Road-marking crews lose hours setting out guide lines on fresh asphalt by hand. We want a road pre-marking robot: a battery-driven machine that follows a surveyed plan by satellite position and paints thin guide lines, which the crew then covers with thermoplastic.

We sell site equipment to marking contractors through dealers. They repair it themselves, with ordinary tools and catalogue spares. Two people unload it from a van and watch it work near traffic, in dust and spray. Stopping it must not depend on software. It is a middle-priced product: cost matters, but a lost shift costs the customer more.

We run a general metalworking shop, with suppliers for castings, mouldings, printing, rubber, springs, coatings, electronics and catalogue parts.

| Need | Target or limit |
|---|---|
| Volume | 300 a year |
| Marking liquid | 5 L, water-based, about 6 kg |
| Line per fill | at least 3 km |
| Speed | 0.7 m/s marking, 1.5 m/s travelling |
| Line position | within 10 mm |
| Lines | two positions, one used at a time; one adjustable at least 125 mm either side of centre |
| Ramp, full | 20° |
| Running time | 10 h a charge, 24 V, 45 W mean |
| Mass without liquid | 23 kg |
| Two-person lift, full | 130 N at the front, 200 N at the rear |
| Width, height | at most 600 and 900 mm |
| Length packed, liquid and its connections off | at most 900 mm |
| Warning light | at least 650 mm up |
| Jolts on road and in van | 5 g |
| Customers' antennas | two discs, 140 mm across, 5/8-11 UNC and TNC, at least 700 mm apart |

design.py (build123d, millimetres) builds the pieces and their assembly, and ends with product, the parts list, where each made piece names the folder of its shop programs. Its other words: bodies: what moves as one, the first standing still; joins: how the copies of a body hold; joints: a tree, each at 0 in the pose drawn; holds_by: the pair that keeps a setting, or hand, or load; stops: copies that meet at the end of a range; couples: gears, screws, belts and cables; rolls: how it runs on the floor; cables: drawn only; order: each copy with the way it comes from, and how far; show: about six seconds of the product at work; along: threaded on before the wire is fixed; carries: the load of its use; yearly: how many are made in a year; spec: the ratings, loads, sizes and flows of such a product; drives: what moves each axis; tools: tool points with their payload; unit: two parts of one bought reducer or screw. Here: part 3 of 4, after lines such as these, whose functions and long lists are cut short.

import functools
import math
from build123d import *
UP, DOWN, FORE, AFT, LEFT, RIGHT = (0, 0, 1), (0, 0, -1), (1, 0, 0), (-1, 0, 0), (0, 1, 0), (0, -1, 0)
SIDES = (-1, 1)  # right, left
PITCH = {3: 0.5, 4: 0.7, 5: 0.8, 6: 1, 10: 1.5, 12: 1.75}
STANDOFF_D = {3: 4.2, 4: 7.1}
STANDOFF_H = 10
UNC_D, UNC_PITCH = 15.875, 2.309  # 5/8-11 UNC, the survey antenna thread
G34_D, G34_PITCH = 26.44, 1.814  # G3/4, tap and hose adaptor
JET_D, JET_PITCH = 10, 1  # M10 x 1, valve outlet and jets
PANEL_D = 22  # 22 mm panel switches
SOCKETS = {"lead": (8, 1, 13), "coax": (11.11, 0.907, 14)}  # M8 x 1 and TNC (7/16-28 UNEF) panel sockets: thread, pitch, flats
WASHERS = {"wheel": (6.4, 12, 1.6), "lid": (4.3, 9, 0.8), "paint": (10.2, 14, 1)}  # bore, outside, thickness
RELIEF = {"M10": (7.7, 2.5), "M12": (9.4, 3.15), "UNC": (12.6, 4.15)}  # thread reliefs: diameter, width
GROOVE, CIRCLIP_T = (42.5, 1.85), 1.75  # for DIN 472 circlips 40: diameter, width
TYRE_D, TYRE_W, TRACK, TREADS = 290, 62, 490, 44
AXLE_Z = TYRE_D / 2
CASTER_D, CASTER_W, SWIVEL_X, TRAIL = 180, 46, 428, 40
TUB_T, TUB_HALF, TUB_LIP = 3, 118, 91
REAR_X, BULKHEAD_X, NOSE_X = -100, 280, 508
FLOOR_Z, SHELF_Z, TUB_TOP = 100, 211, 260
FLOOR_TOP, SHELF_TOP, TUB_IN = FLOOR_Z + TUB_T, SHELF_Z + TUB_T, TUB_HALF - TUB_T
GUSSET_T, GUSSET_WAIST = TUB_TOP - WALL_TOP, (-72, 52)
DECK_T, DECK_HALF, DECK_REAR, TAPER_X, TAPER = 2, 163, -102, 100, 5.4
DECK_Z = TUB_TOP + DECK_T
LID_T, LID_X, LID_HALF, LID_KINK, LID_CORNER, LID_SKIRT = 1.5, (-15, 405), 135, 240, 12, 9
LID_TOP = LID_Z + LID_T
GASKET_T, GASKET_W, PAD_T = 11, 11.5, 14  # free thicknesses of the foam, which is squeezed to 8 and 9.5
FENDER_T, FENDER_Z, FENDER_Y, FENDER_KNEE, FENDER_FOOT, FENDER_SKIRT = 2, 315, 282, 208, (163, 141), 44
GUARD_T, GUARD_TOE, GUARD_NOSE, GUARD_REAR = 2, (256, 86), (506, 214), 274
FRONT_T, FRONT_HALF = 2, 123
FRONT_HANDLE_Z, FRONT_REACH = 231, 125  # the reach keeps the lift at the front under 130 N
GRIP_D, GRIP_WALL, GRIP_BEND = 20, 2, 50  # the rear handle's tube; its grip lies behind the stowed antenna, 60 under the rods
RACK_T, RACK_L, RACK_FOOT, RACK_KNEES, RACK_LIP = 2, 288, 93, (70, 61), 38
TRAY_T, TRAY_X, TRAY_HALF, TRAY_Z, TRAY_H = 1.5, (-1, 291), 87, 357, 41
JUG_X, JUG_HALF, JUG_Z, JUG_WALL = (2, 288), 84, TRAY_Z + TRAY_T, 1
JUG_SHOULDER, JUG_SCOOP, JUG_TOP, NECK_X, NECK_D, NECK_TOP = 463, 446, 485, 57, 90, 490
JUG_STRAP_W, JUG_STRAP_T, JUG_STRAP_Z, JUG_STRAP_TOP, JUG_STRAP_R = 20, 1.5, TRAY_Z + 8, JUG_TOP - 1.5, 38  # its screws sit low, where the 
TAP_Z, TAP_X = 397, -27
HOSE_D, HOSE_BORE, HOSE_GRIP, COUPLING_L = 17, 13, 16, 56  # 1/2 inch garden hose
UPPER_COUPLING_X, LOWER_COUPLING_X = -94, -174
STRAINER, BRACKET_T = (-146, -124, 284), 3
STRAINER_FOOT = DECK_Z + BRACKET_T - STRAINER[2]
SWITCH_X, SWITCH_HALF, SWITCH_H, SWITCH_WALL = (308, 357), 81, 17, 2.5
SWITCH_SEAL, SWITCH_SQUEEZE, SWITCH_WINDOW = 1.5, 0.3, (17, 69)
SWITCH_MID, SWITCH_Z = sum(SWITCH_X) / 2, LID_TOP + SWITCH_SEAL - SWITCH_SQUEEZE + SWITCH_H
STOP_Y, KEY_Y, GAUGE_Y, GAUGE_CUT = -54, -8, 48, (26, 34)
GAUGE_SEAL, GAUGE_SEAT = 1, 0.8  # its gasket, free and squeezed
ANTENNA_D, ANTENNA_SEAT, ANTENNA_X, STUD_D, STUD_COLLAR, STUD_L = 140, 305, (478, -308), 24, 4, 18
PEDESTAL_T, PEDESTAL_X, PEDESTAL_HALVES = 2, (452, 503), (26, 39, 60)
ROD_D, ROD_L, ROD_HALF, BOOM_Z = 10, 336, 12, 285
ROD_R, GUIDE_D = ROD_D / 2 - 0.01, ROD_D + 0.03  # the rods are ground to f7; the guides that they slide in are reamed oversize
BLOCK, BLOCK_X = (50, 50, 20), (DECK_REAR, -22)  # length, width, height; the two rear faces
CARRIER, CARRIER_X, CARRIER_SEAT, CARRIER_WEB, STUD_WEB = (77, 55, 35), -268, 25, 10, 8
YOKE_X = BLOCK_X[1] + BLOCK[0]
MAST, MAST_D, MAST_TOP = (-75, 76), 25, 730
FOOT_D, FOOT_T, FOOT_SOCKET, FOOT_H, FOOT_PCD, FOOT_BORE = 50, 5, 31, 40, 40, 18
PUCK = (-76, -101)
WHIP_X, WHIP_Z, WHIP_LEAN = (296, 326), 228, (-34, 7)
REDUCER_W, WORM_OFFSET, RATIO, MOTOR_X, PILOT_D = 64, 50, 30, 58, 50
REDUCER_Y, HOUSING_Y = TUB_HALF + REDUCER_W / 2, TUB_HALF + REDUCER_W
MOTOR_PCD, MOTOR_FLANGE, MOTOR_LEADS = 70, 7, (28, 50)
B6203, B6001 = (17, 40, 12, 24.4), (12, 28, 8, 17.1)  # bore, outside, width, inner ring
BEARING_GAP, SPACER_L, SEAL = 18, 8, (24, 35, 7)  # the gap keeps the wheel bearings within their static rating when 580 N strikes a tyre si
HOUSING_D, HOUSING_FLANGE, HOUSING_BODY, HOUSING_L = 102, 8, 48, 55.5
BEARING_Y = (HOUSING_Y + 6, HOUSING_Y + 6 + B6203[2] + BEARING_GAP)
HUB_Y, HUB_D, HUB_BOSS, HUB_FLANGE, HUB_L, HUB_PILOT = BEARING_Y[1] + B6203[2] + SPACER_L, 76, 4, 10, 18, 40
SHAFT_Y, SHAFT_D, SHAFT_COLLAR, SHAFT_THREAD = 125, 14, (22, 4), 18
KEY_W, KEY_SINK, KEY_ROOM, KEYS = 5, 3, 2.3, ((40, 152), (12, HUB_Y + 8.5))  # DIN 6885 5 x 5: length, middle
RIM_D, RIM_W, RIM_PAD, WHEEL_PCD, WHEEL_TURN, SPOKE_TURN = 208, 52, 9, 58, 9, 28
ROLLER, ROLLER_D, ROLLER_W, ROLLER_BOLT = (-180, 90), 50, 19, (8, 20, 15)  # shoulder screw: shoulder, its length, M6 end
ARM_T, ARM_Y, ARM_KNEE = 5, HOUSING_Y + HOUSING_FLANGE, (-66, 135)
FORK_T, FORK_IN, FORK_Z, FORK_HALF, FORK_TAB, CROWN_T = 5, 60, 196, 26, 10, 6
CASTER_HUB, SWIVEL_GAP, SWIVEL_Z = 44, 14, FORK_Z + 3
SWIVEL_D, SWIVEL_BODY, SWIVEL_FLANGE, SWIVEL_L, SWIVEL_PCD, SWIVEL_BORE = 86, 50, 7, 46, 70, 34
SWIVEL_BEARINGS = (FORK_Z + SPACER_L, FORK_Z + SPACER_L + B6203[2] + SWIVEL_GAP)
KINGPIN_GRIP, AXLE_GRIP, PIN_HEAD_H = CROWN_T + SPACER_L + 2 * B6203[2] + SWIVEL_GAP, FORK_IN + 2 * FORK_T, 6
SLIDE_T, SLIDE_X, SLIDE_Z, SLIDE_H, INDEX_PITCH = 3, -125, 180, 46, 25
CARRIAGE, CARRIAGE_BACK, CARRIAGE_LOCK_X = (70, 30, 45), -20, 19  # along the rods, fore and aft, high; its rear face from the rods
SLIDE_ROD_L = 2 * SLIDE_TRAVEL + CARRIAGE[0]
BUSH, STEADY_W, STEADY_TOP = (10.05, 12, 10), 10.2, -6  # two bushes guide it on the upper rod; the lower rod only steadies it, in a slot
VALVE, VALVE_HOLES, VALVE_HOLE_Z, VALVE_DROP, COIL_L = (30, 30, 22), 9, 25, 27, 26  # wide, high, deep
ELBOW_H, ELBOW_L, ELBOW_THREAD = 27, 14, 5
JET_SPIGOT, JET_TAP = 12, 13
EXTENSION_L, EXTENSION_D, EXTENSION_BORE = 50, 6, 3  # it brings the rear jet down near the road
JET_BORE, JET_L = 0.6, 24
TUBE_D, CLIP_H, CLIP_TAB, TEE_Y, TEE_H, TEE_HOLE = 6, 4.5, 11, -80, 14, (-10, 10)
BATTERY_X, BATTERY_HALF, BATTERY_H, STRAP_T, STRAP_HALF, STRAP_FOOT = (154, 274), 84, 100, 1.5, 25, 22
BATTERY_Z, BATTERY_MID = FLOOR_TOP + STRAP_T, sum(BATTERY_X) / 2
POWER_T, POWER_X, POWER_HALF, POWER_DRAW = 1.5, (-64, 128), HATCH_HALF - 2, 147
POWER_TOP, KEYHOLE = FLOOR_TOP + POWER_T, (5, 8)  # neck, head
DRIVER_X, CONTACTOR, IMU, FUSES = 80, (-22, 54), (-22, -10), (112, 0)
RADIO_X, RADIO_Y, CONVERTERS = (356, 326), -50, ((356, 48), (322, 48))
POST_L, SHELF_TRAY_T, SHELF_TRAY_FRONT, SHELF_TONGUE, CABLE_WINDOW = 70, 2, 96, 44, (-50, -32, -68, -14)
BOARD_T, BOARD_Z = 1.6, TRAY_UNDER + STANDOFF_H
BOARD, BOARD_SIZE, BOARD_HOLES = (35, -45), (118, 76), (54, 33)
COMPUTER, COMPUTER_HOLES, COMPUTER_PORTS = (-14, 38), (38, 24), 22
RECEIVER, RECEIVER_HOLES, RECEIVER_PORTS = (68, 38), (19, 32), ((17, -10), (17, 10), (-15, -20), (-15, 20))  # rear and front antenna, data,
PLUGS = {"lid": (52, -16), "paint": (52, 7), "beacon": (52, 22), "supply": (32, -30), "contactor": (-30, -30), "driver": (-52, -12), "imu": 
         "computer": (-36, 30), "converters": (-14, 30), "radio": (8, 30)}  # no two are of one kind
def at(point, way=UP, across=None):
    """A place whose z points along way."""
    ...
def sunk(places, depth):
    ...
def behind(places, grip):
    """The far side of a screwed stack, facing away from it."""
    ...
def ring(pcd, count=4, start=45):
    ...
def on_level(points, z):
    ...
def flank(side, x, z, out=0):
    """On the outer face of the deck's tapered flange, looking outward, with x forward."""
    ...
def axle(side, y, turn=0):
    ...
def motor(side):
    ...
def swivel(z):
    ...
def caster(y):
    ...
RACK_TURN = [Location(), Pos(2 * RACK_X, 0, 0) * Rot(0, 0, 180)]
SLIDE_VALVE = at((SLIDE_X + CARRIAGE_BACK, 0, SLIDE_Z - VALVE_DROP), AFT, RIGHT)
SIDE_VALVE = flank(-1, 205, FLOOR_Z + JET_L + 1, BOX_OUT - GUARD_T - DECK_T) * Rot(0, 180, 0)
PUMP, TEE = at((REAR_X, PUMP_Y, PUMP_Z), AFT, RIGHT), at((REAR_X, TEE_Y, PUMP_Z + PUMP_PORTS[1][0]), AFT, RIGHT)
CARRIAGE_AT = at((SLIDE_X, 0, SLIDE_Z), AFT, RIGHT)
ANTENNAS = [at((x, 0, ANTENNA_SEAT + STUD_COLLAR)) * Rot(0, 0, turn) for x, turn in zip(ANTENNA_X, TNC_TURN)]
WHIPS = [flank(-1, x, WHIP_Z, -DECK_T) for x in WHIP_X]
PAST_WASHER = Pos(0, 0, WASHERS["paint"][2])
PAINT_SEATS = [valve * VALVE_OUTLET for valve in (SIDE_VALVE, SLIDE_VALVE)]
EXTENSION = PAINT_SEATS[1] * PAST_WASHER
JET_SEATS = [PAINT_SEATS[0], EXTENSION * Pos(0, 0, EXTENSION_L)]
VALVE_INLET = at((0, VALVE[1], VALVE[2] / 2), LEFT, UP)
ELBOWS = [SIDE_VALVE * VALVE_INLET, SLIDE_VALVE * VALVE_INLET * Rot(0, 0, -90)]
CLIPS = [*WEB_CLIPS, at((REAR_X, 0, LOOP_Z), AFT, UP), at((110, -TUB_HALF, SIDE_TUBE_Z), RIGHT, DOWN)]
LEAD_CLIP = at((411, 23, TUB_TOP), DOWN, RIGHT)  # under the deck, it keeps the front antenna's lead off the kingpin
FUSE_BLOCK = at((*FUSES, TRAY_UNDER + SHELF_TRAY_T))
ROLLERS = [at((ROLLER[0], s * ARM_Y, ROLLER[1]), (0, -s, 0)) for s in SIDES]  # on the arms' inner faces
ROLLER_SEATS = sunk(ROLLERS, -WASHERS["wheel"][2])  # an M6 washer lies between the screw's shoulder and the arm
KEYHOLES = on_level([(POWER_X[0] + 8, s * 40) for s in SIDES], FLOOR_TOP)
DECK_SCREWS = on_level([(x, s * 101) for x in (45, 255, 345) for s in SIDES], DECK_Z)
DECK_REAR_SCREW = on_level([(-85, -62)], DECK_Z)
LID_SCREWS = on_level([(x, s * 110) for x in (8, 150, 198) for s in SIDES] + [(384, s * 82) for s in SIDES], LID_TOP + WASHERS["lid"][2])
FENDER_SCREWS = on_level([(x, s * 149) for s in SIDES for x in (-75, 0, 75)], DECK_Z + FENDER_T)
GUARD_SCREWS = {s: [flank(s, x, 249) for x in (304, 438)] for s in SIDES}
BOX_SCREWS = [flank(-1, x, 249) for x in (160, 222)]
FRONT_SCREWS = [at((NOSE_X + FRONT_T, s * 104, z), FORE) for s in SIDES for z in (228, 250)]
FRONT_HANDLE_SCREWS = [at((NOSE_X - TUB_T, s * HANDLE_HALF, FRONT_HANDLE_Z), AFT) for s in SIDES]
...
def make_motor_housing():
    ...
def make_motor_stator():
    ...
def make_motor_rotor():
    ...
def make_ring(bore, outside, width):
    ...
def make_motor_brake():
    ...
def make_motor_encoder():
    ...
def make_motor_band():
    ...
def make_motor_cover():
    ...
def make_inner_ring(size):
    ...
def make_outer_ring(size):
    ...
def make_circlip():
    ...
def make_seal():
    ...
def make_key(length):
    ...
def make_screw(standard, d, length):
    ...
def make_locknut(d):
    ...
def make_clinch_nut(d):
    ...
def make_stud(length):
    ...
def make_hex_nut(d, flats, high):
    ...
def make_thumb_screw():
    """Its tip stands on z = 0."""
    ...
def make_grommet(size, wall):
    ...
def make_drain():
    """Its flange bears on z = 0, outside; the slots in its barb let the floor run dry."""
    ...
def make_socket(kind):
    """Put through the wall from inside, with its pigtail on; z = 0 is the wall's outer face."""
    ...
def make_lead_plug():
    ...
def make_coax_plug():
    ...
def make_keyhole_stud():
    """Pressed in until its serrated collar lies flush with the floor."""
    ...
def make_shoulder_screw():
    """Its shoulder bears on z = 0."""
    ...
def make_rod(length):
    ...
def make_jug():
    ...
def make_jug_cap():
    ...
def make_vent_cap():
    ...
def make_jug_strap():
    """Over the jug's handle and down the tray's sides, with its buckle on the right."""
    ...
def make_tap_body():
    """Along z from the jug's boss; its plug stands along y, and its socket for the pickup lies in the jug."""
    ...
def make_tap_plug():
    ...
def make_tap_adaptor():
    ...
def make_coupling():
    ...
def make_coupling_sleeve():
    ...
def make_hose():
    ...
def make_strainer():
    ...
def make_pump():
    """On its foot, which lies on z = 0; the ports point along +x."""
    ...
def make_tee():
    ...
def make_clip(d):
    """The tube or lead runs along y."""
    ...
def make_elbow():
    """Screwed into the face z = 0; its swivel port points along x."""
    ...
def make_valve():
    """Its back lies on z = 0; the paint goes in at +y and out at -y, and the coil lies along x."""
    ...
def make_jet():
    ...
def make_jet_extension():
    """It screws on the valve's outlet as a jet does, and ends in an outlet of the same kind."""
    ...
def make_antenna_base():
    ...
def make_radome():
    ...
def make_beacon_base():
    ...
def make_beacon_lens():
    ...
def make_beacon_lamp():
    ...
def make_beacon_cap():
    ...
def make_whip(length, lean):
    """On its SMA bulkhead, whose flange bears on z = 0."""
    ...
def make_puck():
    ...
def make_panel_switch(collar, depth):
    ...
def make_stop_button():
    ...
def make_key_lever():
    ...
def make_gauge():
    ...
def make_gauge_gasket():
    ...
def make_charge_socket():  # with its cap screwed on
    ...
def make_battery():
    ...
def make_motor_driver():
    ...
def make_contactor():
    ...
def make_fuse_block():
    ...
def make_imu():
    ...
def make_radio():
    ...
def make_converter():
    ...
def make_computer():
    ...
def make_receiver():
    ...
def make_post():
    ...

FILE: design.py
# Self-clinching nuts by the sheet that holds them: (thread, sheet, screws, grip)
NUTS = {
    "Drive nut": (6, "Tub-1", DRIVE_SEATS, HOUSING_FLANGE + REDUCER_W + TUB_T),
    "Handle nut": (6, "Tub-1", REAR_HANDLE_SCREWS, 2 * GRIP_WALL + TUB_T),
    "Deck nut": (5, "Tub-1", DECK_SCREWS, DECK_T + TUB_T),
    "Strap nut": (5, "Tub-1", STRAP_SCREWS, 2 * STRAP_T + TUB_T),
    "Floor nut": (5, "Tub-1", POWER_SCREWS, POWER_T + TUB_T),
    "Side clip nut": (4, "Tub-1", CLIP_SCREWS[3:], EAR_T + TUB_T),
    "Tee nut": (4, "Rear wall-1", TEE_SCREW, TEE_H + TUB_T),
    "Rear clip nut": (4, "Rear wall-1", sunk(CLIP_SCREWS[:2], SLIDE_T) + CLIP_SCREWS[2:3], EAR_T + TUB_T),
    "Pump nut": (4, "Rear wall-1", PUMP_SCREWS, EAR_T + TUB_T),
    "Slide nut": (5, "Rear wall-1", SLIDE_SCREWS, SLIDE_T + TUB_T),
    "Swivel nut": (6, "Nose shelf-1", SWIVEL_SCREWS, SWIVEL_FLANGE + TUB_T),
    "Front nut": (5, "Nose shelf-1", FRONT_SCREWS, FRONT_T + TUB_T),
    "Shelf nut": (4, "Nose shelf-1", SHELF_SCREWS, EAR_T + TUB_T),
    "Front strap nut": (5, "Nose shelf-1", STRAP_FRONT_SCREWS, STRAP_T + TUB_T),
    "Fender nut": (5, "Deck-1", FENDER_SCREWS, FENDER_T + DECK_T),
    "Fitting nut": (4, "Deck-1", PEDESTAL_SCREWS + SADDLE_FRONT_SCREWS + sunk(BRACKET_SCREWS, BRACKET_T - DECK_T), 2 * DECK_T),
    "Rack nut": (5, "Lid-1", RACK_SCREWS, RACK_T + LID_T),
    "Right tray nut": (4, "Rack side-1", TRAY_SCREWS[:2], TRAY_T + RACK_T),
    "Left tray nut": (4, "Rack side-2", TRAY_SCREWS[2:], TRAY_T + RACK_T),
    "Jug strap nut": (4, "Tank tray-1", JUG_STRAP_SCREWS, JUG_STRAP_T + TRAY_T),
    "Right guard nut": (5, "Right guard-1", GUARD_SCREWS[-1], DECK_T + GUARD_T),
    "Left guard nut": (5, "Left guard-1", GUARD_SCREWS[1], DECK_T + GUARD_T),
    "Valve guard nut": (5, "Valve guard-1", BOX_SCREWS, DECK_T + GUARD_T),
}

# Screws: (standard, thread, length, places). Those in metal are set with medium threadlocker, which also seals the threads that pass through tub and deck;
# those of lid and battery strap, which the crew undoes, are left dry.
SCREWS = {
    "Drive screw": ("ISO4762", 6, 80, DRIVE_SCREWS),
    "Arm screw": ("ISO4762", 6, 85, ARM_SCREWS),
    "Motor screw": ("ISO4762", 5, 16, MOTOR_SCREWS),
    "Wheel bolt": ("ISO4017", 6, 20, WHEEL_BOLTS),
    "Swivel screw": ("ISO7380", 6, 16, SWIVEL_SCREWS),
    "Deck screw": ("ISO7380", 5, 8, DECK_SCREWS),
    "Fender screw": ("ISO7380", 5, 8, FENDER_SCREWS),
    "Guard screw": ("ISO7380", 5, 8, GUARD_SCREWS[-1] + BOX_SCREWS + GUARD_SCREWS[1]),
    "Front screw": ("ISO7380", 5, 8, FRONT_SCREWS),
    "Handle screw": ("ISO4762", 6, 16, FRONT_HANDLE_SCREWS),
    "Rear handle screw": ("ISO7380", 6, 12, REAR_HANDLE_SCREWS),
    "Lid screw": ("ISO7380", 4, 8, LID_SCREWS),
    "Pedestal screw": ("ISO7380", 4, 8, PEDESTAL_SCREWS),
    "Saddle screw": ("ISO7380", 4, 10, SADDLE_REAR_SCREWS + SADDLE_FRONT_SCREWS + DECK_REAR_SCREW),
    "Block screw": ("ISO7380", 4, 10, BLOCK_TOP_SCREWS),
    "Mast screw": ("ISO7380", 4, 14, MAST_SCREWS),
    "Bracket screw": ("ISO7380", 4, 8, BRACKET_SCREWS),
    "Strainer screw": ("ISO7380", 4, 10, STRAINER_SCREWS),
    "Rack screw": ("ISO7380", 5, 8, RACK_SCREWS),
    "Tray screw": ("ISO7380", 4, 6, TRAY_SCREWS),
    "Jug strap screw": ("ISO7380", 4, 6, JUG_STRAP_SCREWS),
    "Switch box screw": ("TAPPING", 2.9, 9.5, SWITCH_SCREWS),
    "Stud screw": ("ISO4762", 6, 16, [at((x, 0, ANTENNA_SEAT - grip), DOWN) for x, grip in zip(ANTENNA_X, (PEDESTAL_T, STUD_WEB))]),
    "Boom screw": ("ISO4762", 5, 20, CARRIER_SCREWS + YOKE_SCREWS),
    "Slide screw": ("ISO7380", 5, 10, SLIDE_SCREWS),
    "Slide rod screw": ("ISO7380", 5, 12, SLIDE_ROD_SCREWS),
    "Valve screw": ("ISO4762", 4, 30, SLIDE_VALVE_SCREWS),
    "Pump screw": ("ISO7380", 4, 10, PUMP_SCREWS),
    "Tee screw": ("ISO4762", 4, 20, TEE_SCREW),
    "Clip screw": ("ISO7380", 4, 12, CLIP_SCREWS + LEAD_CLIP_SCREW),
    "Strap screw": ("ISO7380", 5, 10, STRAP_SCREWS + STRAP_FRONT_SCREWS),
    "Power tray screw": ("ISO7380", 5, 8, POWER_SCREWS),
    "Module screw": ("ISO7380", 4, 8, SHELF_SCREWS),
    "Post screw": ("ISO7380", 4, 10, POST_SCREWS),
    "Board screw": ("ISO7380", 3, 6, BOARD_SCREWS),
}


def nuts(name):
    d, _, screws, grip = NUTS[name]
    return [place * make_clinch_nut(d) for place in behind(screws, grip)]


def screws(name):
    *size, places = SCREWS[name]
    return [place * make_screw(*size) for place in places]


def washers(kind, heads):
    return each(sunk(heads, WASHERS[kind][2]), make_ring(*WASHERS[kind]))


def each(places, piece):
    return [place * piece for place in places]


if __name__ == "__main__":
    motors, wheels = [motor(s) for s in SIDES], [axle(s, TRACK / 2, WHEEL_TURN) for s in SIDES]
    shafts = [axle(s, SHAFT_Y, WHEEL_TURN) for s in SIDES]
    drive_bearings = [axle(s, y) for s in SIDES for y in BEARING_Y]
    swivel_bearings, caster_bearings = [swivel(z) for z in SWIVEL_BEARINGS], [caster(-CASTER_HUB / 2), caster(CASTER_HUB / 2 - B6001[2])]
    couplings = [at((UPPER_COUPLING_X, 0, TAP_Z), AFT), at((LOWER_COUPLING_X, *STRAINER[1:]), AFT)]
    switches = on_level([(SWITCH_MID, STOP_Y), (SWITCH_MID, KEY_Y)], SWITCH_Z)
    beacon, jug_cap = at((*MAST, MAST_TOP)), at((NECK_X, 0, NECK_TOP))
    assembly = Compound(children=[
        Location() * make_tub(),  # Tub-1
        Location() * make_rear_wall(),  # Rear wall-1
        Location() * make_nose_shelf(),  # Nose shelf-1
        Location() * make_mast_gusset(),  # Mast gusset-1
        Location() * make_front_plate(),  # Front plate-1
        at((NOSE_X + FRONT_T, 0, FRONT_HANDLE_Z)) * make_front_handle(),  # Front handle-1
        Location() * make_rear_handle(),  # Rear handle-1
        Location() * make_deck(),  # Deck-1
        Location() * make_lid(),  # Lid-1
        Pos(0, 0, DECK_Z - 1.8) * make_lid_gasket(),  # Lid gasket-1
        *each([Location(), Rot(0, 0, 180)], make_fender()),  # Fender
        Location() * make_right_guard(),  # Right guard-1
        Location() * make_left_guard(),  # Left guard-1
        Location() * make_valve_guard(),  # Valve guard-1
        *each(RACK_TURN, make_rack_side()),  # Rack side
        Location() * make_tank_tray(),  # Tank tray-1
        Pos(0, 0, LID_TOP - SWITCH_SQUEEZE / 2) * make_switch_box_gasket(),  # Switch box gasket-1
        at((SWITCH_MID, 0, SWITCH_Z - SWITCH_H)) * make_switch_box(),  # Switch box-1
        switches[0] * make_panel_switch(31, 44),  # Stop switch-1
        switches[0] * make_stop_button(),  # Stop button-1
        switches[1] * make_panel_switch(29, 43),  # Main switch-1
        switches[1] * make_key_lever(),  # Main switch lever-1
        *each(behind(switches, SWITCH_WALL), make_hex_nut(PANEL_D, 26, 4)),  # Switch nut
        at((SWITCH_MID, GAUGE_Y, SWITCH_Z + GAUGE_SEAT)) * make_gauge(),  # Battery gauge-1
        at((SWITCH_MID, GAUGE_Y, SWITCH_Z + GAUGE_SEAT - GAUGE_SEAL)) * make_gauge_gasket(),  # Gauge gasket-1

        *each([Pos(0, s * REDUCER_Y, AXLE_Z) for s in SIDES], make_reducer_case()),  # Reducer case
        *each([axle(s, REDUCER_Y, WHEEL_TURN) for s in SIDES], make_reducer_wheel()),  # Worm wheel
        *each(motors, make_reducer_worm()),  # Worm
        *each(motors, make_motor_housing()),  # Motor housing
        *each(motors, make_motor_stator()),  # Motor stator
        *each(motors, make_motor_rotor()),  # Motor rotor
        *each(motors, make_ring(12.06, 28, 8)),  # Motor front bearing
        *each(sunk(motors, -51), make_ring(8.06, 22, 7)),  # Motor rear bearing
        *each(motors, make_motor_brake()),  # Motor brake
        *each(motors, make_motor_encoder()),  # Motor encoder
        *each(motors, make_motor_band()),  # Motor band
        *each(motors, make_motor_cover()),  # Motor cover
        *each([axle(s, HOUSING_Y) for s in SIDES], make_bearing_housing()),  # Bearing housing
        *each(drive_bearings, make_outer_ring(B6203)),  # Drive outer ring
        *each(drive_bearings, make_inner_ring(B6203)),  # Drive inner ring
        *each([axle(s, BEARING_Y[0] + B6203[2]) for s in SIDES], make_spacer("wheel outer")),  # Wheel outer spacer
        *each([axle(s, BEARING_Y[0] + B6203[2]) for s in SIDES], make_spacer("wheel inner")),  # Wheel inner spacer
        *each([axle(s, BEARING_Y[1] + B6203[2]) for s in SIDES] + [swivel(FORK_Z)], make_spacer("hub")),  # Hub spacer
        *each([axle(s, BEARING_Y[0] - CIRCLIP_T) for s in SIDES], make_circlip()),  # Drive circlip
        *each([axle(s, HOUSING_Y + HOUSING_L - SEAL[2]) for s in SIDES], make_seal()),  # Shaft seal
        *each(shafts, make_wheel_shaft()),  # Wheel shaft
        *each([p * key_seats()[0] for p in shafts], make_key(KEYS[0][0])),  # Reducer key
        *each([p * key_seats()[1] for p in shafts], make_key(KEYS[1][0])),  # Hub key
        *each([axle(s, HUB_Y, WHEEL_TURN) for s in SIDES], make_hub()),  # Hub
        *each([axle(s, HUB_Y + HUB_L) for s in SIDES], make_ring(13, 24, 2.5)),  # Hub washer
        *each([axle(s, HUB_Y + HUB_L + 2.5) for s in SIDES], make_locknut(12)),  # Hub locknut
        *each(wheels, make_rim()),  # Rim
        *each(wheels, make_tyre()),  # Tyre
        *each(wheels, make_hub_cap()),  # Hub cap
        *washers("wheel", WHEEL_BOLTS),  # Wheel washer
        *each([at((0, y, AXLE_Z), RIGHT) for y in (-ARM_Y, ARM_Y + ARM_T)], make_roller_arm()),  # Roller arm
        *washers("wheel", ROLLER_SEATS),  # Roller washer
        *each(sunk(ROLLER_SEATS, -0.5), make_roller()),  # Roller
        *each(ROLLER_SEATS, make_shoulder_screw()),  # Roller screw
        *each(behind(ROLLERS, ARM_T), make_locknut(6)),  # Roller locknut

        swivel(SWIVEL_Z) * make_swivel_housing(),  # Swivel housing-1
        *each(caster_bearings, make_outer_ring(B6001)),  # Caster outer ring
        *each(caster_bearings, make_inner_ring(B6001)),  # Caster inner ring
        *each(swivel_bearings, make_outer_ring(B6203)),  # Swivel outer ring
        *each(swivel_bearings, make_inner_ring(B6203)),  # Swivel inner ring
        swivel(SWIVEL_BEARINGS[0] - CIRCLIP_T) * make_circlip(),  # Swivel circlip-1
        swivel(SWIVEL_BEARINGS[0] + B6203[2]) * make_spacer("swivel outer"),  # Swivel outer spacer-1
        swivel(SWIVEL_BEARINGS[0] + B6203[2]) * make_spacer("swivel inner"),  # Swivel inner spacer-1
        swivel(SWIVEL_BEARINGS[1] + B6203[2]) * make_ring(13, 24, 2.5),  # Kingpin washer-1
        swivel(SWIVEL_BEARINGS[1] + B6203[2] + 2.5) * make_locknut(12),  # Kingpin locknut-1
        *each([caster(-FORK_IN / 2), caster(CASTER_HUB / 2)], make_spacer("caster short")),  # Caster spacer
        caster(B6001[2] - CASTER_HUB / 2) * make_spacer("caster inner"),  # Caster inner spacer-1
        swivel(FORK_Z) * make_fork_crown(),  # Fork crown-1
        *each([at((SWIVEL_X, y, FORK_Z), RIGHT) for y in (-FORK_IN / 2, FORK_IN / 2 + FORK_T)], make_fork_leg()),  # Fork leg
        swivel(FORK_Z - CROWN_T) * make_kingpin(),  # Kingpin-1
        caster(-AXLE_GRIP / 2) * make_caster_axle(),  # Caster axle-1
        caster(AXLE_GRIP / 2) * make_locknut(10),  # Caster locknut-1
        caster(0) * make_caster_rim(),  # Caster rim-1
        caster(0) * make_caster_tyre(),  # Caster tyre-1

        Location() * make_pedestal(),  # Pedestal-1
        *each(sunk(ANTENNAS, STUD_COLLAR), make_antenna_stud()),  # Antenna stud
        *each(ANTENNAS, make_antenna_base()),  # Antenna base
        *each(ANTENNAS, make_radome()),  # Radome
        Location() * make_saddle(),  # Saddle-1
        *each([Pos(x, 0, BOOM_Z) for x in BLOCK_X], make_boom_block()),  # Boom block

        *each([at((CARRIER_X - CARRIER_SEAT, s * ROD_HALF, BOOM_Z), FORE) for s in SIDES], make_rod(ROD_L)),  # Guide rod
        Pos(CARRIER_X, 0, BOOM_Z) * make_carrier(),  # Antenna carrier-1
        Pos(YOKE_X, 0, BOOM_Z) * make_yoke(),  # Boom yoke-1
        *each([BOOM_LOCK, CARRIAGE_AT * Pos(CARRIAGE_LOCK_X, ROD_HALF, ROD_R)], make_thumb_screw()),  # Thumb screw
        at((*MAST, DECK_Z)) * make_mast_foot(),  # Mast foot-1
        at((*MAST, DECK_Z + FOOT_T)) * make_ring(MAST_D - 3, MAST_D, MAST_TOP - DECK_Z - FOOT_T),  # Mast-1
        beacon * make_beacon_base(),  # Beacon base-1
        beacon * make_beacon_lens(),  # Beacon lens-1
        beacon * make_beacon_lamp(),  # Beacon lamp-1
        beacon * make_beacon_cap(),  # Beacon cap-1
        WHIPS[0] * make_whip(64, WHIP_LEAN[0]),  # Radio whip-1
        WHIPS[1] * make_whip(150, WHIP_LEAN[1]),  # Modem whip-1
        *each(behind(WHIPS, GUARD_T), make_hex_nut(6.35, 9, 2.5)),  # Whip nut
        at((*PUCK, DECK_Z)) * make_puck(),  # Puck antenna-1
        at((*PUCK, TUB_TOP), DOWN) * make_hex_nut(12, 18, 6),  # Puck nut-1

        Location() * make_jug(),  # Jug-1
        jug_cap * make_jug_cap(),  # Jug cap-1
        jug_cap * Pos(3, 24, 6) * make_vent_cap(),  # Jug vent-1
        Location() * make_jug_strap(),  # Jug strap-1
        at((JUG_X[0] - 8, 0, TAP_Z), AFT, RIGHT) * make_tap_body(),  # Tap body-1
        at((TAP_X, 0, TAP_Z)) * make_tap_plug(),  # Tap plug-1
        Location() * make_pickup_tube(),  # Pickup tube-1
        at((JUG_X[0] - 8 - 47, 0, TAP_Z), AFT) * make_tap_adaptor(),  # Tap adaptor-1
        *each(couplings, make_coupling()),  # Hose coupling
        *each(couplings, make_coupling_sleeve()),  # Coupling sleeve
        Location() * make_hose(),  # Hose-1
        Location() * make_strainer_bracket(),  # Strainer bracket-1
        at(STRAINER) * make_strainer(),  # Strainer-1
        PUMP * make_pump(),  # Pump-1
        TEE * make_tee(),  # Tee-1
        Location() * make_slide_bracket(),  # Slide bracket-1
        *each([at((SLIDE_X, -SLIDE_ROD_L / 2, SLIDE_Z + s * ROD_HALF), LEFT) for s in SIDES], make_rod(SLIDE_ROD_L)),  # Slide rod
        CARRIAGE_AT * make_nozzle_carriage(),  # Nozzle carriage-1
        *each([at((SLIDE_X, s * CARRIAGE[0] / 2, SLIDE_Z + ROD_HALF), (0, -s, 0)) for s in SIDES], make_ring(BUSH[0], BUSH[1] + 0.06, BUSH[2])),  # Slide bush
        *each([SIDE_VALVE, SLIDE_VALVE], make_valve()),  # Paint valve
        *each(ELBOWS, make_elbow()),  # Valve elbow
        *each(CLIPS, make_clip(TUBE_D)),  # Tube clip
        *each([*PAINT_SEATS, JET_SEATS[1]], make_ring(*WASHERS["paint"])),  # Paint washer
        EXTENSION * make_jet_extension(),  # Jet extension-1
        *each([seat * PAST_WASHER for seat in JET_SEATS], make_jet()),  # Jet

        Location() * make_battery_tray(),  # Battery tray-1
        at((BATTERY_MID, 0, BATTERY_Z)) * make_battery(),  # Battery-1
        at((BATTERY_MID, 0, (BATTERY_Z + BATTERY_H + SHELF_TOP - PAD_T) / 2)) * make_battery_pad(),  # Battery pad-1
        Location() * make_battery_strap(),  # Battery strap-1
        Location() * make_power_tray(),  # Power tray-1
        *each(KEYHOLES, make_keyhole_stud()),  # Keyhole stud
        at((DRIVER_X, 0, POWER_TOP)) * make_motor_driver(),  # Motor driver-1
        at((*CONTACTOR, POWER_TOP)) * make_contactor(),  # Contactor-1
        FUSE_BLOCK * make_fuse_block(),  # Fuse block-1
        at((*IMU, POWER_TOP)) * make_imu(),  # Inertial unit-1
        at((RADIO_X[0], RADIO_Y, SHELF_TOP)) * make_radio(),  # Radio-1
        at((RADIO_X[1], RADIO_Y, SHELF_TOP)) * make_radio(),  # Modem-1
        at((*CONVERTERS[0], SHELF_TOP)) * make_converter(),  # Converter 5 V-1
        at((*CONVERTERS[1], SHELF_TOP)) * make_converter(),  # Converter 12 V-1
        *each(on_level(POSTS, POWER_TOP), make_post()),  # Post
        Location() * make_electronics_tray(),  # Electronics tray-1
        at((*BOARD, BOARD_Z)) * make_control_board(),  # Control board-1
        at((*COMPUTER, BOARD_Z)) * make_computer(),  # Computer-1
        at((*RECEIVER, BOARD_Z)) * make_receiver(),  # RTK receiver-1
        CHARGE * make_charge_socket(),  # Charge socket-1
        behind([CHARGE], TUB_T)[0] * make_hex_nut(16, 19, 3),  # Charge socket nut-1
        *each(LARGE_GROMMETS, make_grommet("large", TUB_T)),  # Motor grommet
        *each(SIDE_GROMMETS, make_grommet("small", TUB_T)),  # Wall grommet
        LEAD_CLIP * make_clip(2.5),  # Lead clip-1
        behind(LEAD_CLIP_SCREW, DECK_T + EAR_T)[0] * make_locknut(4),  # Clip locknut-1
        DECK_GROMMET * make_grommet("small", DECK_T),  # Deck grommet-1
        MAST_GROMMET * make_grommet("small", GUSSET_T),  # Mast grommet-1
        DRAIN * make_drain(),  # Drain-1
        *each(LEAD_SOCKETS, make_socket("lead")),  # Lead socket
        *each(LEAD_SOCKETS, make_hex_nut(SOCKETS["lead"][0], SOCKETS["lead"][2], 4)),  # Lead socket nut
        *each(LEAD_SOCKETS, make_lead_plug()),  # Lead plug
        COAX_SOCKET * make_socket("coax"),  # Coax socket-1
        COAX_SOCKET * make_hex_nut(SOCKETS["coax"][0], SOCKETS["coax"][2], 3),  # Coax socket nut-1
        COAX_SOCKET * make_coax_plug(),  # Coax plug-1

        *each(sunk(LID_SCREWS, WASHERS["lid"][2] + LID_T + STANDOFF_H), make_ring(4, STANDOFF_D[4], STANDOFF_H)),  # Lid standoff
        *washers("lid", LID_SCREWS),  # Lid sealing washer
        *each(sunk(BOARD_SCREWS, BOARD_T + STANDOFF_H), make_ring(3, STANDOFF_D[3], STANDOFF_H)),  # Board standoff
        *each(sunk(SIDE_VALVE_NUTS, VALVE[2] + GUARD_T), make_stud(30)),  # Valve stud
        *each(sunk(FUSE_NUTS, EAR_T + SHELF_TRAY_T), make_stud(12)),  # Fuse stud
        *each(POWER_STUDS, make_stud(12)),  # Power tray stud
        *each(SIDE_VALVE_NUTS + FUSE_NUTS + MODULE_NUTS, make_locknut(4)),  # Stud locknut
        *nuts("Drive nut"),  # Drive nut
        *nuts("Deck nut"),  # Deck nut
        *nuts("Strap nut"),  # Strap nut
        *nuts("Floor nut"),  # Floor nut
        *nuts("Tee nut"),  # Tee nut
        *nuts("Handle nut"),  # Handle nut
        *nuts("Side clip nut"),  # Side clip nut
        *nuts("Rear clip nut"),  # Rear clip nut
        *nuts("Front strap nut"),  # Front strap nut
        *nuts("Pump nut"),  # Pump nut
        *nuts("Slide nut"),  # Slide nut
        *nuts("Swivel nut"),  # Swivel nut
        *nuts("Front nut"),  # Front nut
        *nuts("Shelf nut"),  # Shelf nut
        *nuts("Fender nut"),  # Fender nut
        *nuts("Fitting nut"),  # Fitting nut
        *nuts("Rack nut"),  # Rack nut
        *nuts("Right tray nut"),  # Right tray nut
        *nuts("Left tray nut"),  # Left tray nut
        *nuts("Right guard nut"),  # Right guard nut
        *nuts("Left guard nut"),  # Left guard nut
        *nuts("Valve guard nut"),  # Valve guard nut
        *nuts("Jug strap nut"),  # Jug strap nut
        *screws("Drive screw"),  # Drive screw
        *screws("Motor screw"),  # Motor screw
        *screws("Wheel bolt"),  # Wheel bolt
        *screws("Swivel screw"),  # Swivel screw
        *screws("Deck screw"),  # Deck screw
        *screws("Fender screw"),  # Fender screw
        *screws("Guard screw"),  # Guard screw
        *screws("Front screw"),  # Front screw
        *screws("Handle screw"),  # Handle screw
        *screws("Lid screw"),  # Lid screw
        *screws("Pedestal screw"),  # Pedestal screw
        *screws("Saddle screw"),  # Saddle screw
        *screws("Block screw"),  # Block screw
        *screws("Mast screw"),  # Mast screw
        *screws("Bracket screw"),  # Bracket screw
        *screws("Strainer screw"),  # Strainer screw
        *screws("Rack screw"),  # Rack screw
        *screws("Tray screw"),  # Tray screw
        *screws("Jug strap screw"),  # Jug strap screw
        *screws("Switch box screw"),  # Switch box screw
        *screws("Stud screw"),  # Stud screw
        *screws("Boom screw"),  # Boom screw
        *screws("Slide screw"),  # Slide screw
        *screws("Slide rod screw"),  # Slide rod screw
        *screws("Valve screw"),  # Valve screw
        *screws("Pump screw"),  # Pump screw
        *screws("Tee screw"),  # Tee screw
        *screws("Arm screw"),  # Arm screw
        *screws("Rear handle screw"),  # Rear handle screw
        *screws("Clip screw"),  # Clip screw
        *screws("Strap screw"),  # Strap screw
        *screws("Power tray screw"),  # Power tray screw
        *screws("Module screw"),  # Module screw
        *screws("Post screw"),  # Post screw
        *screws("Board screw"),  # Board screw
    ])


def made(material, finish, **more):
    return {"material": material, "finish": finish, **more}


def bought(name, finish, material, grams, *threads, **more):
    return {"bought": name, "finish": finish, "material": material, "grams": grams, **({"threads": list(threads)} if threads else {}), **more}


def thread(male, d, start, end, pitch=None):
    return {"male": male, "d": d, "pitch": pitch or PITCH[d], "from": list(start), "to": list(end)}


def axial(male, d, z0, z1, pitch=None):
    return thread(male, d, (0, 0, z0), (0, 0, z1), pitch)


def copies(name, *numbers):
    """Copy names; without numbers, all the nuts or screws of that name."""
    count = len(NUTS[name][2]) if name in NUTS else len(SCREWS[name][3]) if name in SCREWS else 0
    return [f"{name}-{n}" for n in numbers or range(1, count + 1)]


def firsts(names, n=1):
    return [f"{name}-{n}" for name in names]


def put(names, way=UP, travel=60, **more):
    return {"put": [names] if isinstance(names, str) else list(names), "from": list(way), "travel": travel, **more}


def group(name, steps, way=UP, travel=120):
    return [{"group": name, "steps": steps}, put("@" + name, way, travel)]


def way_of(place, sign=1):
    return [round(sign * v, 5) for v in Plane(place).z_dir]


def fit(names, places, travel=20, sign=1):
    """Steps for fasteners, each along its own axis."""
    ways = {}
    for name, place in zip(names, places):
        ways.setdefault(tuple(way_of(place, sign)), []).append(name)
    return [put(some, way, travel) for way, some in ways.items()]


def drive_in(name, *numbers, room=2):
    _, _, length, places = SCREWS[name]
    return fit(copies(name, *numbers), [places[n - 1] for n in numbers] or places, length + room)


def clinched(sheet):
    """A sheet, and the nuts that are pressed into it."""
    return [put(sheet), *(step for name, (_, host, places, _) in NUTS.items() if host == sheet for step in fit(copies(name), places, 6, -1))]


def cable(d, finish, *points):
    """A run through corner points, each rounded to a little over three diameters. A body's name stands before the points that it carries."""
    body, run = "frame", []
    for point in points:
        if isinstance(point, str):
            body = point
        else:
            run.append((body, Vector(*point)))
    ways = [(b - a).normalized() for (_, a), (_, b) in zip(run, run[1:])]
    through = [(*run[0], ways[0])]
    for (body, corner), before, after in zip(run[1:], ways, ways[1:]):
        setback = 3.1 * d * math.tan(math.radians(before.get_angle(after)) / 2)
        through += [(body, corner - before * setback, before), (body, corner + after * setback, after)]
    through.append((*run[-1], ways[-1]))
    return {"d": d, "finish": finish, "through": [[body, [round(v, 2) for v in point], [round(v, 4) for v in way]] for body, point, way in through]}


def point(place, x=0, y=0, z=0):
    return tuple((place * Pos(x, y, z)).position)


PLUG_Z = BOARD_Z + BOARD_T + 9


def rise(x, y, z):
    """Straight up from a plug on one of the boards."""
    return (x, y, PLUG_Z), (x, y, z)


def card(k, z):
    """Up from one of the receiver's four sockets."""
    return rise(RECEIVER[0] + RECEIVER_PORTS[k][0], RECEIVER[1] + RECEIVER_PORTS[k][1], z)


def port(i, j, z):
    """Down from a height into one of the computer's six sockets."""
    return rise(COMPUTER[0] + i * COMPUTER_PORTS, COMPUTER[1] + j * COMPUTER_PORTS, z)[::-1]


def plugged(k):
    """From the pins of an angled plug, inside a panel socket, round into its tail."""
    return point(LEAD_SOCKETS[k], z=9), point(LEAD_SOCKETS[k], z=19)


def plug(name, z, dx=0, dy=0):
    """Up from a plug of the control board; dx and dy pick some of its pins."""
    return rise(BOARD[0] + PLUGS[name][0] + dx, BOARD[1] + PLUGS[name][1] + dy, z)


ALU, BAR, YELLOW, BLACK, ANODISED = "aluminium 5052-H32", "aluminium 6061-T6", "#f7d117 paint", "#1b1b1d paint", "black anodised"
MADE = {
    **{name: made(ALU, BLACK) for name in ("Tub", "Rear wall", "Nose shelf", "Mast gusset", "Front plate", "Right guard", "Left guard", "Valve guard", "Slide bracket", "Rack side", "Roller arm")},
    **{name: made(ALU, YELLOW) for name in ("Deck", "Lid", "Fender", "Tank tray", "Pedestal", "Saddle")},
    **{name: made(ALU, "aluminium") for name in ("Battery tray", "Battery strap", "Power tray", "Electronics tray")},
    **{name: made("aluminium 6061-T4", BLACK) for name in ("Front handle", "Rear handle")},
    **{name: made("foam", "black rubber") for name in ("Lid gasket", "Battery pad")},
    **{name: made(BAR, ANODISED) for name in ("Antenna carrier", "Boom yoke", "Nozzle carriage", "Mast foot", "Bearing housing", "Swivel housing")},
    **{name: made(BAR, "aluminium") for name in ("Boom block", "Wheel outer spacer", "Swivel outer spacer")},
    **{name: made("stainless steel 303", "stainless steel") for name in ("Wheel inner spacer", "Hub spacer", "Swivel inner spacer", "Caster spacer", "Caster inner spacer")},
    **{name: made("alloy steel 42CrMo4", "zinc steel") for name in ("Kingpin", "Caster axle")},
    **{name: made("structural steel S355", BLACK) for name in ("Fork crown", "Fork leg", "Strainer bracket")},
    "Switch box": made("PA12", "#2a2a2c plastic"),
    "Switch box gasket": made("rubber EPDM", "black rubber"),
    "Wheel shaft": made("steel C45", "zinc steel"),
    "Hub": made("aluminium 7075-T6", ANODISED),
    "Antenna stud": made("stainless steel 303", "stainless steel"),
    "Pickup tube": made("stainless steel 304", "stainless steel"),
    "Control board": made("FR4", "green"),
}
MOTOR = "brushless motor 24 V 150 W 3000 rpm 0.48 Nm, 60 flange, with Hall sensors, 1024-line encoder and spring-applied brake"
REDUCER = "worm gearbox reducer 30:1, hollow shaft 14, 30 Nm"
WHEEL, CASTER_WHEEL = "pneumatic wheel 290 x 62 on a cast rim, four bolts on 58", "castor wheel 180 x 46 with seats for 6001 bearings"
ANTENNA, BEACON, JUG = "GNSS survey antenna 140, 5/8-11 UNC, TNC", "amber LED beacon 24 V 3 W for a 25 pole", "water jug 5 L with vented cap"
STOP, MAIN_SWITCH, TAP, COUPLING = "emergency stop switch 22 mm, latching, 2 NC, 10 A, IP65", "rotary main switch 22 mm, 10 A, IP65", "plug tap G3/4 with gaskets and a 10 mm tube socket", "garden hose quick coupling, 1/2 inch"
GAUGE = "snap-in battery gauge 24 V with panel gasket, IP65"
LEAD_JOINT, COAX_JOINT = "M8 panel socket, 3 pins, 4 A, IP67, with O-ring, pigtail and nut", "TNC bulkhead socket with O-ring, SMA pigtail and nut"
DARK, GREY, GREEN, STEEL, ALLOY = "#1c1c1e plastic", "#aaa9a5 plastic", "#1f6b22 paint", "steel C45", "aluminium A380"
BOUGHT = {
    "Reducer case": bought(REDUCER, GREEN, ALLOY, 680, *(thread(False, 5, (MOTOR_X, y, WORM_OFFSET + z), (MOTOR_X - 11, y, WORM_OFFSET + z)) for y, z in ring(MOTOR_PCD))),
    "Worm wheel": bought(REDUCER, "bronze", "phosphor bronze", 360),
    "Worm": bought(REDUCER, "steel", STEEL, 210),
    "Motor housing": bought(MOTOR, GREEN, ALLOY, 175),
    "Motor stator": bought(MOTOR, "copper", "electrical steel M270-35A", 340),
    "Motor rotor": bought(MOTOR, "steel", STEEL, 260),
    "Motor front bearing": bought(MOTOR, "steel", "bearing steel 100Cr6", 22),
    "Motor rear bearing": bought(MOTOR, "steel", "bearing steel 100Cr6", 12),
    "Motor brake": bought(MOTOR, "blackened steel", STEEL, 200),
    "Motor encoder": bought(MOTOR, DARK, "PA6-GF30", 20),
    "Motor band": bought(MOTOR, BLACK, ALLOY, 11),
    "Motor cover": bought(MOTOR, GREEN, ALLOY, 28),
    "Rim": bought(WHEEL, "#2b2b2f paint", "aluminium A356", 515),
    "Tyre": bought(WHEEL, "black rubber", "rubber NR", 740),
    "Hub cap": bought(WHEEL, DARK, "PP", 9),
    "Caster rim": bought(CASTER_WHEEL, DARK, "PA6-GF30", 170),
    "Caster tyre": bought(CASTER_WHEEL, "black rubber", "rubber NR", 330),
    **dict.fromkeys(("Drive circlip", "Swivel circlip"), bought("circlip DIN 472 40 x 1.75", "blackened steel", "spring steel", 5, flexible=True)),
    **dict.fromkeys(("Hub locknut", "Kingpin locknut"), bought("nylon-insert nut DIN 985 M12", "stainless steel", "stainless steel 304", 17, axial(False, 12, 0, 12))),
    "Roller": bought("anti-tip wheel 50 x 19, plain bore 8", DARK, "PA6", 27),
    "Roller screw": bought("shoulder screw 8 x 20, M6 x 15", "stainless steel", "stainless steel 304", 17, axial(True, 6, 0, -ROLLER_BOLT[2])),
    "Caster locknut": bought("nylon-insert nut DIN 985 M10", "stainless steel", "stainless steel 304", 11, axial(False, 10, 0, 10)),
    "Shaft seal": bought("shaft lip seal 24 x 35 x 7", "black rubber", "rubber NBR", 5),
    "Reducer key": bought("parallel key DIN 6885 A 5 x 5 x 40", "steel", STEEL, 8),
    "Hub key": bought("parallel key DIN 6885 A 5 x 5 x 12", "steel", STEEL, 2),
    **{name: bought(f"ground stainless shaft 10 f7 x {length}, both ends tapped M5", "stainless steel", "stainless steel 304", round(0.6 * length), axial(False, 5, 0, 14), axial(False, 5, length, length - 14))
       for name, length in (("Guide rod", ROD_L), ("Slide rod", SLIDE_ROD_L))},
    "Slide bush": bought("dry-running polymer bush 10 x 12 x 10", GREY, "acetal (POM)", 0.5),
    "Thumb screw": bought("knurled thumb screw M5 x 20, brass tip", DARK, "stainless steel 304", 8, axial(True, 5, 0, 20)),
    "Mast": bought("carbon fibre tube 25 x 22 x 463", "#161617 plastic", "carbon fibre", 80),
    "Beacon base": bought(BEACON, DARK, "ABS", 40),
    "Beacon lens": bought(BEACON, "#e0600f plastic", "PC", 35),
    "Beacon lamp": bought(BEACON, "white plastic", "FR4", 20),
    "Beacon cap": bought(BEACON, DARK, "ABS", 20),
    "Antenna base": bought(ANTENNA, "#d9d9d4 paint", ALLOY, 260, axial(False, UNC_D, 0, 18, UNC_PITCH)),
    "Radome": bought(ANTENNA, "white plastic", "ASA", 40),
    "Radio whip": bought("hinged whip antenna 2.4 GHz on an SMA bulkhead", DARK, "ABS", 12, axial(True, 6.35, 0, -9, 0.706)),
    "Modem whip": bought("hinged whip antenna 4G on an SMA bulkhead", DARK, "ABS", 20, axial(True, 6.35, 0, -9, 0.706)),
    "Whip nut": bought("SMA bulkhead nut 1/4-36", "brass", "brass C360", 1, axial(False, 6.35, 0, 2.5, 0.706)),
    "Puck antenna": bought("Wi-Fi puck antenna 42, M12 x 1 stud", "white plastic", "ASA", 35, axial(True, 12, 0, -10, 1)),
    "Stop switch": bought(STOP, DARK, "PA6-GF30", 35, axial(True, PANEL_D, 0, -14, 1)),
    "Stop button": bought(STOP, "#d8362c plastic", "PC", 8),
    "Main switch": bought(MAIN_SWITCH, DARK, "PA6-GF30", 45, axial(True, PANEL_D, 0, -14, 1)),
    "Main switch lever": bought(MAIN_SWITCH, DARK, "PA6-GF30", 4),
    "Switch nut": bought("panel nut M22 x 1", DARK, "PA6-GF30", 2, axial(False, PANEL_D, 0, 4, 1)),
    "Battery gauge": bought(GAUGE, "#26262e plastic", "ABS", 22),
    "Gauge gasket": bought(GAUGE, "black rubber", "rubber EPDM", 0.4),
    "Charge socket": bought("charge socket GX16, 3 pins, 7 A, with screw cap", "chrome", "zinc", 14, axial(True, 16, 0, -9, 1)),
    "Charge socket nut": bought("panel nut M16 x 1", "chrome", "brass C360", 3, axial(False, 16, 0, 3, 1)),
    "Jug": bought(JUG, "#3f8fe0 clear", "PET", 300, thread(True, NECK_D, (NECK_X, 0, NECK_TOP - 22), (NECK_X, 0, NECK_TOP), 4), thread(False, G34_D, (JUG_X[0] - 8, 0, TAP_Z), (JUG_X[0] + 1, 0, TAP_Z), G34_PITCH)),
    "Jug cap": bought(JUG, "#1493f0 plastic", "PP", 45, axial(False, NECK_D, -22, 0, 4)),
    "Jug vent": bought(JUG, DARK, "PP", 4),
    "Jug strap": bought("nylon strap 20 x 1.5 with side-release buckle and M4 eyelets, 500 N", DARK, "PA6", 30),
    "Tap body": bought(TAP, GREY, "PP", 28, axial(True, G34_D, -8, 0, G34_PITCH), axial(True, G34_D, 47, 58, G34_PITCH)),
    "Tap plug": bought(TAP, "#1cc4c4 plastic", "acetal (POM)", 14),
    "Tap adaptor": bought("garden tap adaptor G3/4 with 16 mm nipple", "#c98478 plastic", "ABS", 25, axial(False, G34_D, 0, 11, G34_PITCH)),
    "Hose coupling": bought(COUPLING, GREY, "acetal (POM)", 26),
    "Coupling sleeve": bought(COUPLING, "#d4685a plastic", "ABS", 9),
    "Hose": bought("braided PVC garden hose, 1/2 inch, 13 x 17", "#b5645c plastic", "PVC", 42, tube=HOSE_D),
    "Strainer": bought("line strainer, 100 mesh, 16 mm nipple to 6 mm push-in, brass inserts", "#e6e2cf plastic", "PP", 60, *(thread(False, 4, (x, 30, STRAINER_FOOT), (x, 30, STRAINER_FOOT + 9)) for x in (-9, 9))),
    "Pump": bought("self-priming diaphragm metering pump 24 V 8 W, 20 to 100 mL/min by its speed, relief valve at 4 bar, 6 mm push-in ports", DARK, "PP-GF30", 240),
    "Tee": bought("push-in tee 6 mm with fixing hole", DARK, "PBT-GF30", 9),
    "Tube clip": bought("P-clip 6 mm", DARK, "PA6", 1),
    "Lead clip": bought("P-clip 2.5 mm", DARK, "PA6", 0.7),
    "Valve elbow": bought("long push-in swivel elbow 6 mm, M6 with sealing ring", DARK, "PBT-GF30", 8, axial(True, 6, 0, -ELBOW_THREAD)),
    "Paint valve": bought("solenoid valve 24 V 3 W, normally closed, 6 bar, EPDM", DARK, "stainless steel 316", 130, thread(True, JET_D, (0, 0, VALVE[2] / 2), (0, -JET_SPIGOT, VALVE[2] / 2), JET_PITCH),
                          thread(False, 6, point(VALVE_INLET), point(VALVE_INLET, z=-ELBOW_THREAD - 2))),
    "Paint washer": bought("PTFE sealing washer 10 x 14 x 1", "white plastic", "PTFE", 0.2),  # the jet tightens on it with 2 mm of thread to spare
    "Jet": bought(f"solid-stream nozzle {JET_BORE} mm, M10 x 1", "stainless steel", "stainless steel 316", 15, axial(False, JET_D, 0, JET_TAP, JET_PITCH)),
    "Jet extension": bought(f"nozzle extension {EXTENSION_L} mm, M10 x 1 female to male", "stainless steel", "stainless steel 316", 29, axial(False, JET_D, 0, JET_TAP, JET_PITCH),
                            axial(True, JET_D, EXTENSION_L, EXTENSION_L + JET_SPIGOT, JET_PITCH)),
    "Battery": bought("lithium-ion battery 24 V 20 Ah with protection board and thermistor, XT90 plug", "#2458b8 plastic", "ABS", 3100),
    "Motor driver": bought("two-channel brushless motor driver 24 V, 2 x 20 A peak, CAN, with safe torque off and separately fed brake outputs", "aluminium", BAR, 330),
    "Contactor": bought("DC contactor 24 V 50 A with auxiliary contact", DARK, "PA6-GF30", 110),
    "Fuse block": bought("four-way blade fuse block with a 40 A fuse, two 5 A fuses and a 6 A blade diode", DARK, "PA6-GF30", 60),
    "Inertial unit": bought("inertial measurement unit 5 V", "#b3261e paint", BAR, 35),
    "Radio": bought("remote-control radio receiver 5 V", DARK, "ABS", 30),
    "Modem": bought("4G modem 5 V, USB", DARK, "ABS", 40),
    "Converter 5 V": bought("potted DC converter 24 V to 5 V 5 A", "aluminium", BAR, 60),
    "Converter 12 V": bought("potted DC converter 24 V to 12 V 2 A", "aluminium", BAR, 60),
    "Computer": bought("single-board computer 5 V 6 W with heat sink", "green plastic", "FR4", 60),
    "RTK receiver": bought("two-antenna RTK receiver board 12 V 2 W", "green plastic", "FR4", 25),
    "Post": bought("hexagon spacer M4 x 70", "aluminium", BAR, 7, axial(False, 4, 0, 12), axial(False, 4, POST_L, POST_L - 12)),
    "Keyhole stud": bought("self-clinching keyhole standoff for a 1.5 panel", "stainless steel", "stainless steel 303", 1.5),
    "Motor grommet": bought("slit rubber membrane grommet 8 x 16 x 3", "black rubber", "rubber EPDM", 2),
    "Wall grommet": bought("slit rubber membrane grommet 4 x 12 x 3", "black rubber", "rubber EPDM", 1.2),
    "Deck grommet": bought("slit rubber membrane grommet 4 x 12 x 2", "black rubber", "rubber EPDM", 1.1),
    "Mast grommet": bought("slit rubber membrane grommet 4 x 12 x 6", "black rubber", "rubber EPDM", 1.5),
    "Drain": bought("duckbill drain grommet for an 8 hole", "black rubber", "rubber EPDM", 0.8),
    "Lead socket": bought(LEAD_JOINT, "chrome", "brass C360", 8, axial(True, SOCKETS["lead"][0], 0, 11, SOCKETS["lead"][1])),
    "Lead socket nut": bought(LEAD_JOINT, "chrome", "brass C360", 3, axial(False, SOCKETS["lead"][0], 0, 4, SOCKETS["lead"][1])),
    "Lead plug": bought("angled M8 plug, 3 pins, 4 A, moulded on its lead", DARK, "TPU", 5, axial(False, SOCKETS["lead"][0], 5, 11, SOCKETS["lead"][1])),
    "Coax socket": bought(COAX_JOINT, "chrome", "brass C360", 14, axial(True, SOCKETS["coax"][0], 0, 11, SOCKETS["coax"][1])),
    "Coax socket nut": bought(COAX_JOINT, "chrome", "brass C360", 2, axial(False, SOCKETS["coax"][0], 0, 3, SOCKETS["coax"][1])),
    "Coax plug": bought("TNC plug, crimped on its lead", "chrome", "brass C360", 13, axial(False, SOCKETS["coax"][0], 5, 11, SOCKETS["coax"][1])),
}
STANDARD = {  # the bearings are sealed (2RS)
    "Drive outer ring": "BEARING 6203", "Drive inner ring": "BEARING 6203", "Caster outer ring": "BEARING 6001", "Caster inner ring": "BEARING 6001",
    "Swivel outer ring": "BEARING 6203", "Swivel inner ring": "BEARING 6203", "Kingpin washer": "ISO7089 M12", "Roller locknut": "ISO7040 M6",
    "Hub washer": "ISO7089 M12", "Wheel washer": "ISO7089 M6", "Roller washer": "ISO7089 M6", "Lid sealing washer": "NYLON M4", "Stud locknut": "ISO10511 M4", "Clip locknut": "ISO10511 M4", "Puck nut": "ISO4035 M12x1",
    "Lid standoff": "STANDOFF M4x10", "Board standoff": "STANDOFF M3x10", "Valve stud": "STUD M4x30", "Fuse stud": "STUD M4x12", "Power tray stud": "STUD M4x12",
    **{name: f"CLINCH M{d}" for name, (d, *_) in NUTS.items()},
    **{name: f"{standard} {'M' * (standard != 'TAPPING')}{d}x{length}" for name, (standard, d, length, _) in SCREWS.items()},
}
FINISHES = {**dict.fromkeys([*SCREWS, "Hub washer", "Wheel washer", "Kingpin washer", "Roller washer", "Roller locknut", "Stud locknut", "Clip locknut", "Fuse stud", "Power tray stud"], "stainless steel"), "Valve stud": BLACK}  # its flush head is coated with the guard
MADE["Antenna stud"]["threads"] = [axial(True, UNC_D, STUD_COLLAR + RELIEF["UNC"][1], STUD_L, UNC_PITCH), axial(False, 6, 0, STUD_L)]

MOTOR_PARTS = ("Motor housing", "Motor stator", "Motor rotor", "Motor front bearing", "Motor rear bearing", "Motor brake", "Motor encoder", "Motor band", "Motor cover")
HANDS = {"right": 1, "left": 2}


def four_of(n):
    return range(4 * n - 3, 4 * n + 1)


def wheel_body(n):
    return (firsts(("Worm wheel", "Wheel shaft", "Reducer key", "Hub key", "Hub", "Hub washer", "Hub locknut", "Rim", "Tyre", "Hub cap"), n)
            + copies("Drive inner ring", 2 * n - 1, 2 * n) + firsts(("Wheel inner spacer", "Hub spacer"), n) + copies("Wheel bolt", *four_of(n)) + copies("Wheel washer", *four_of(n)))


def bearing(kind, n):
    return [f"{kind} outer ring-{n}", f"{kind} inner ring-{n}"]


def drive_steps(n):
    side, four = SIDES[n - 1], four_of(n)
    out, inward, key = (0, side, 0), (0, -side, 0), way_of(axle(side, 0, WHEEL_TURN) * key_seats()[0])
    return [
        *group(f"gearmotor {n}", [put(firsts(("Reducer case", "Worm wheel", "Worm"), n)), put(firsts(MOTOR_PARTS, n), FORE, 40), *drive_in("Motor screw", *four)], out, 60),
        *group(f"wheel bearing {n}", [
            put(f"Bearing housing-{n}"), put(bearing("Drive", 2 * n), inward), put(f"Wheel outer spacer-{n}", inward), put(f"Wheel inner spacer-{n}", inward),
            put(bearing("Drive", 2 * n - 1), inward), put(f"Drive circlip-{n}", inward), put(f"Wheel shaft-{n}", inward, 110), put(f"Shaft seal-{n}", out),
            put(f"Hub spacer-{n}", out), put([f"Reducer key-{n}", f"Hub key-{n}"], key, 8)], out, 70),
        *drive_in("Drive screw", 2 * n - 1, 2 * n),
        *group(f"roller {n}", [put(f"Roller arm-{n}"), put(f"Roller washer-{n}", inward), put(f"Roller-{n}", inward), put(f"Roller screw-{n}", inward), put(f"Roller locknut-{n}", out)], out, 60),
        *drive_in("Arm screw", 2 * n - 1, 2 * n), put(f"Hub-{n}", out), put(f"Hub washer-{n}", out), put(f"Hub locknut-{n}", out),
    ]


def wheel_steps(n):
    out = (0, SIDES[n - 1], 0)
    return [put(firsts(("Rim", "Tyre", "Hub cap"), n), out, 80), put(copies("Wheel washer", *four_of(n)), out, 20), *drive_in("Wheel bolt", *four_of(n))]


RIGHT_OUT, LEFT_OUT = (way_of(flank(s, 0, 0)) for s in SIDES)
RIGHT_IN = way_of(flank(-1, 0, 0), -1)
ORDER = [
    *clinched("Tub-1"), put(copies("Keyhole stud", 1, 2)), *group("rear wall", clinched("Rear wall-1"), AFT), *group("nose shelf", clinched("Nose shelf-1"), FORE, 240), put("Mast gusset-1"),
    *fit(copies("Motor grommet", 1, 2, 3, 4) + copies("Wall grommet", 1, 2) + firsts(("Mast grommet", "Drain")), LARGE_GROMMETS + SIDE_GROMMETS + [MAST_GROMMET, DRAIN], 12),
    {"put": copies("Lead socket", 1, 2), "path": [[14, 0, 0], [60, -30, 0], [0, 0, 160]]}, {"put": ["Lead socket-3"], "path": [[0, 14, 0], [-30, 60, 0], [0, 0, 160]]},
    {"put": ["Coax socket-1"], "path": [[14, 0, 0], [60, 30, 0], [0, 0, 80]]}, *fit(copies("Lead socket nut", 1, 2, 3) + ["Coax socket nut-1"], LEAD_SOCKETS + [COAX_SOCKET]),
    put("Charge socket-1", AFT), {"put": ["Charge socket nut-1"], "path": [[14, 0, 0], [60, -30, 0], [0, 0, 80]]},
    put("Front plate-1", FORE), *drive_in("Front screw"), put("Front handle-1", FORE), *drive_in("Handle screw", room=50),
    put("Tee-1", AFT), *drive_in("Tee screw"), put("Pump-1", AFT), *drive_in("Pump screw"), put("Slide bracket-1", AFT), *drive_in("Slide screw"),
    *fit(copies("Tube clip", 1, 2, 3, 4), CLIPS), *drive_in("Clip screw", 1, 2, 3, 4), put("Slide rod-1", AFT), *drive_in("Slide rod screw", 1, 3),
    {"group": "nozzle", "steps": [put("Nozzle carriage-1"), put("Slide bush-1", RIGHT), put("Slide bush-2", LEFT), put("Slide rod-2", LEFT, 230), put("Paint valve-2", AFT), *drive_in("Valve screw"),
                                  put("Valve elbow-2"), put("Thumb screw-2", AFT), put("Paint washer-2", DOWN), put("Jet extension-1", DOWN), put("Paint washer-3", DOWN), put("Jet-2", DOWN)]},
    {"put": ["@nozzle"], "path": [[0, 0, 18], [-120, 0, 0]]}, *drive_in("Slide rod screw", 2, 4), *fit(copies("Lead plug", 1, 2, 3) + ["Coax plug-1"], LEAD_SOCKETS + [COAX_SOCKET]),
    put("Rear handle-1", AFT), *drive_in("Rear handle screw"),
    *drive_steps(1), *drive_steps(2),
    *group("caster", [
        put("Swivel housing-1"), put(bearing("Swivel", 2), DOWN), put("Swivel outer spacer-1", DOWN), put("Swivel inner spacer-1", DOWN), put(bearing("Swivel", 1), DOWN), put("Swivel circlip-1", DOWN)], DOWN),
    *drive_in("Swivel screw"),
    *group("fork", [put("Fork crown-1"), put(copies("Fork leg", 1, 2), DOWN), put("Kingpin-1", DOWN, 80), put("Hub spacer-3", UP, 70)], DOWN), put("Kingpin washer-1", UP, 20), put("Kingpin locknut-1", UP, 20),
    *group("caster wheel", [put(["Caster rim-1", "Caster tyre-1"]), put(bearing("Caster", 1), RIGHT), put("Caster inner spacer-1", LEFT), put(bearing("Caster", 2), LEFT)], DOWN),
    put(copies("Caster spacer", 1, 2), DOWN, 30), put("Caster axle-1", RIGHT, 85), put("Caster locknut-1", LEFT, 20),
    put(firsts(("Radio", "Modem", "Converter 5 V", "Converter 12 V"))), *drive_in("Module screw"),
    *group("deck", [
        *clinched("Deck-1"), put(copies("Lid standoff", *range(1, 9)), DOWN), put("Deck grommet-1"), put("Puck antenna-1"), put("Puck nut-1", DOWN),
        *drive_in("Clip screw", 5), put("Lead clip-1", DOWN), put("Clip locknut-1", DOWN),
        *group("strainer", [put("Strainer bracket-1"), put("Strainer-1"), *drive_in("Strainer screw")]), *drive_in("Bracket screw")]),
    *drive_in("Deck screw"), put("Mast foot-1"), *drive_in("Mast screw"),
    *group("right guard", [*clinched("Right guard-1"), put(["Radio whip-1", "Modem whip-1"], RIGHT_OUT), put(copies("Whip nut", 1, 2), RIGHT_IN)], DOWN, 200),
    *group("left guard", clinched("Left guard-1"), DOWN, 200),
    {"group": "side nozzle", "steps": [*clinched("Valve guard-1"), put(copies("Valve stud", 1, 2), RIGHT_OUT), put("Paint valve-1", RIGHT_IN), put(copies("Stud locknut", 1, 2), RIGHT_IN),
                                       {"put": ["Valve elbow-1"], "path": [[0, 0, 5.5], [0, 40, 20]]}, put("Paint washer-1", DOWN), put("Jet-1", DOWN)]},
    {"put": ["@side nozzle"], "path": [[0, 0, -18], [0, -140, 0]]},
    *drive_in("Guard screw"), *wheel_steps(1), *wheel_steps(2), put(copies("Fender", 1, 2)), *drive_in("Fender screw"),
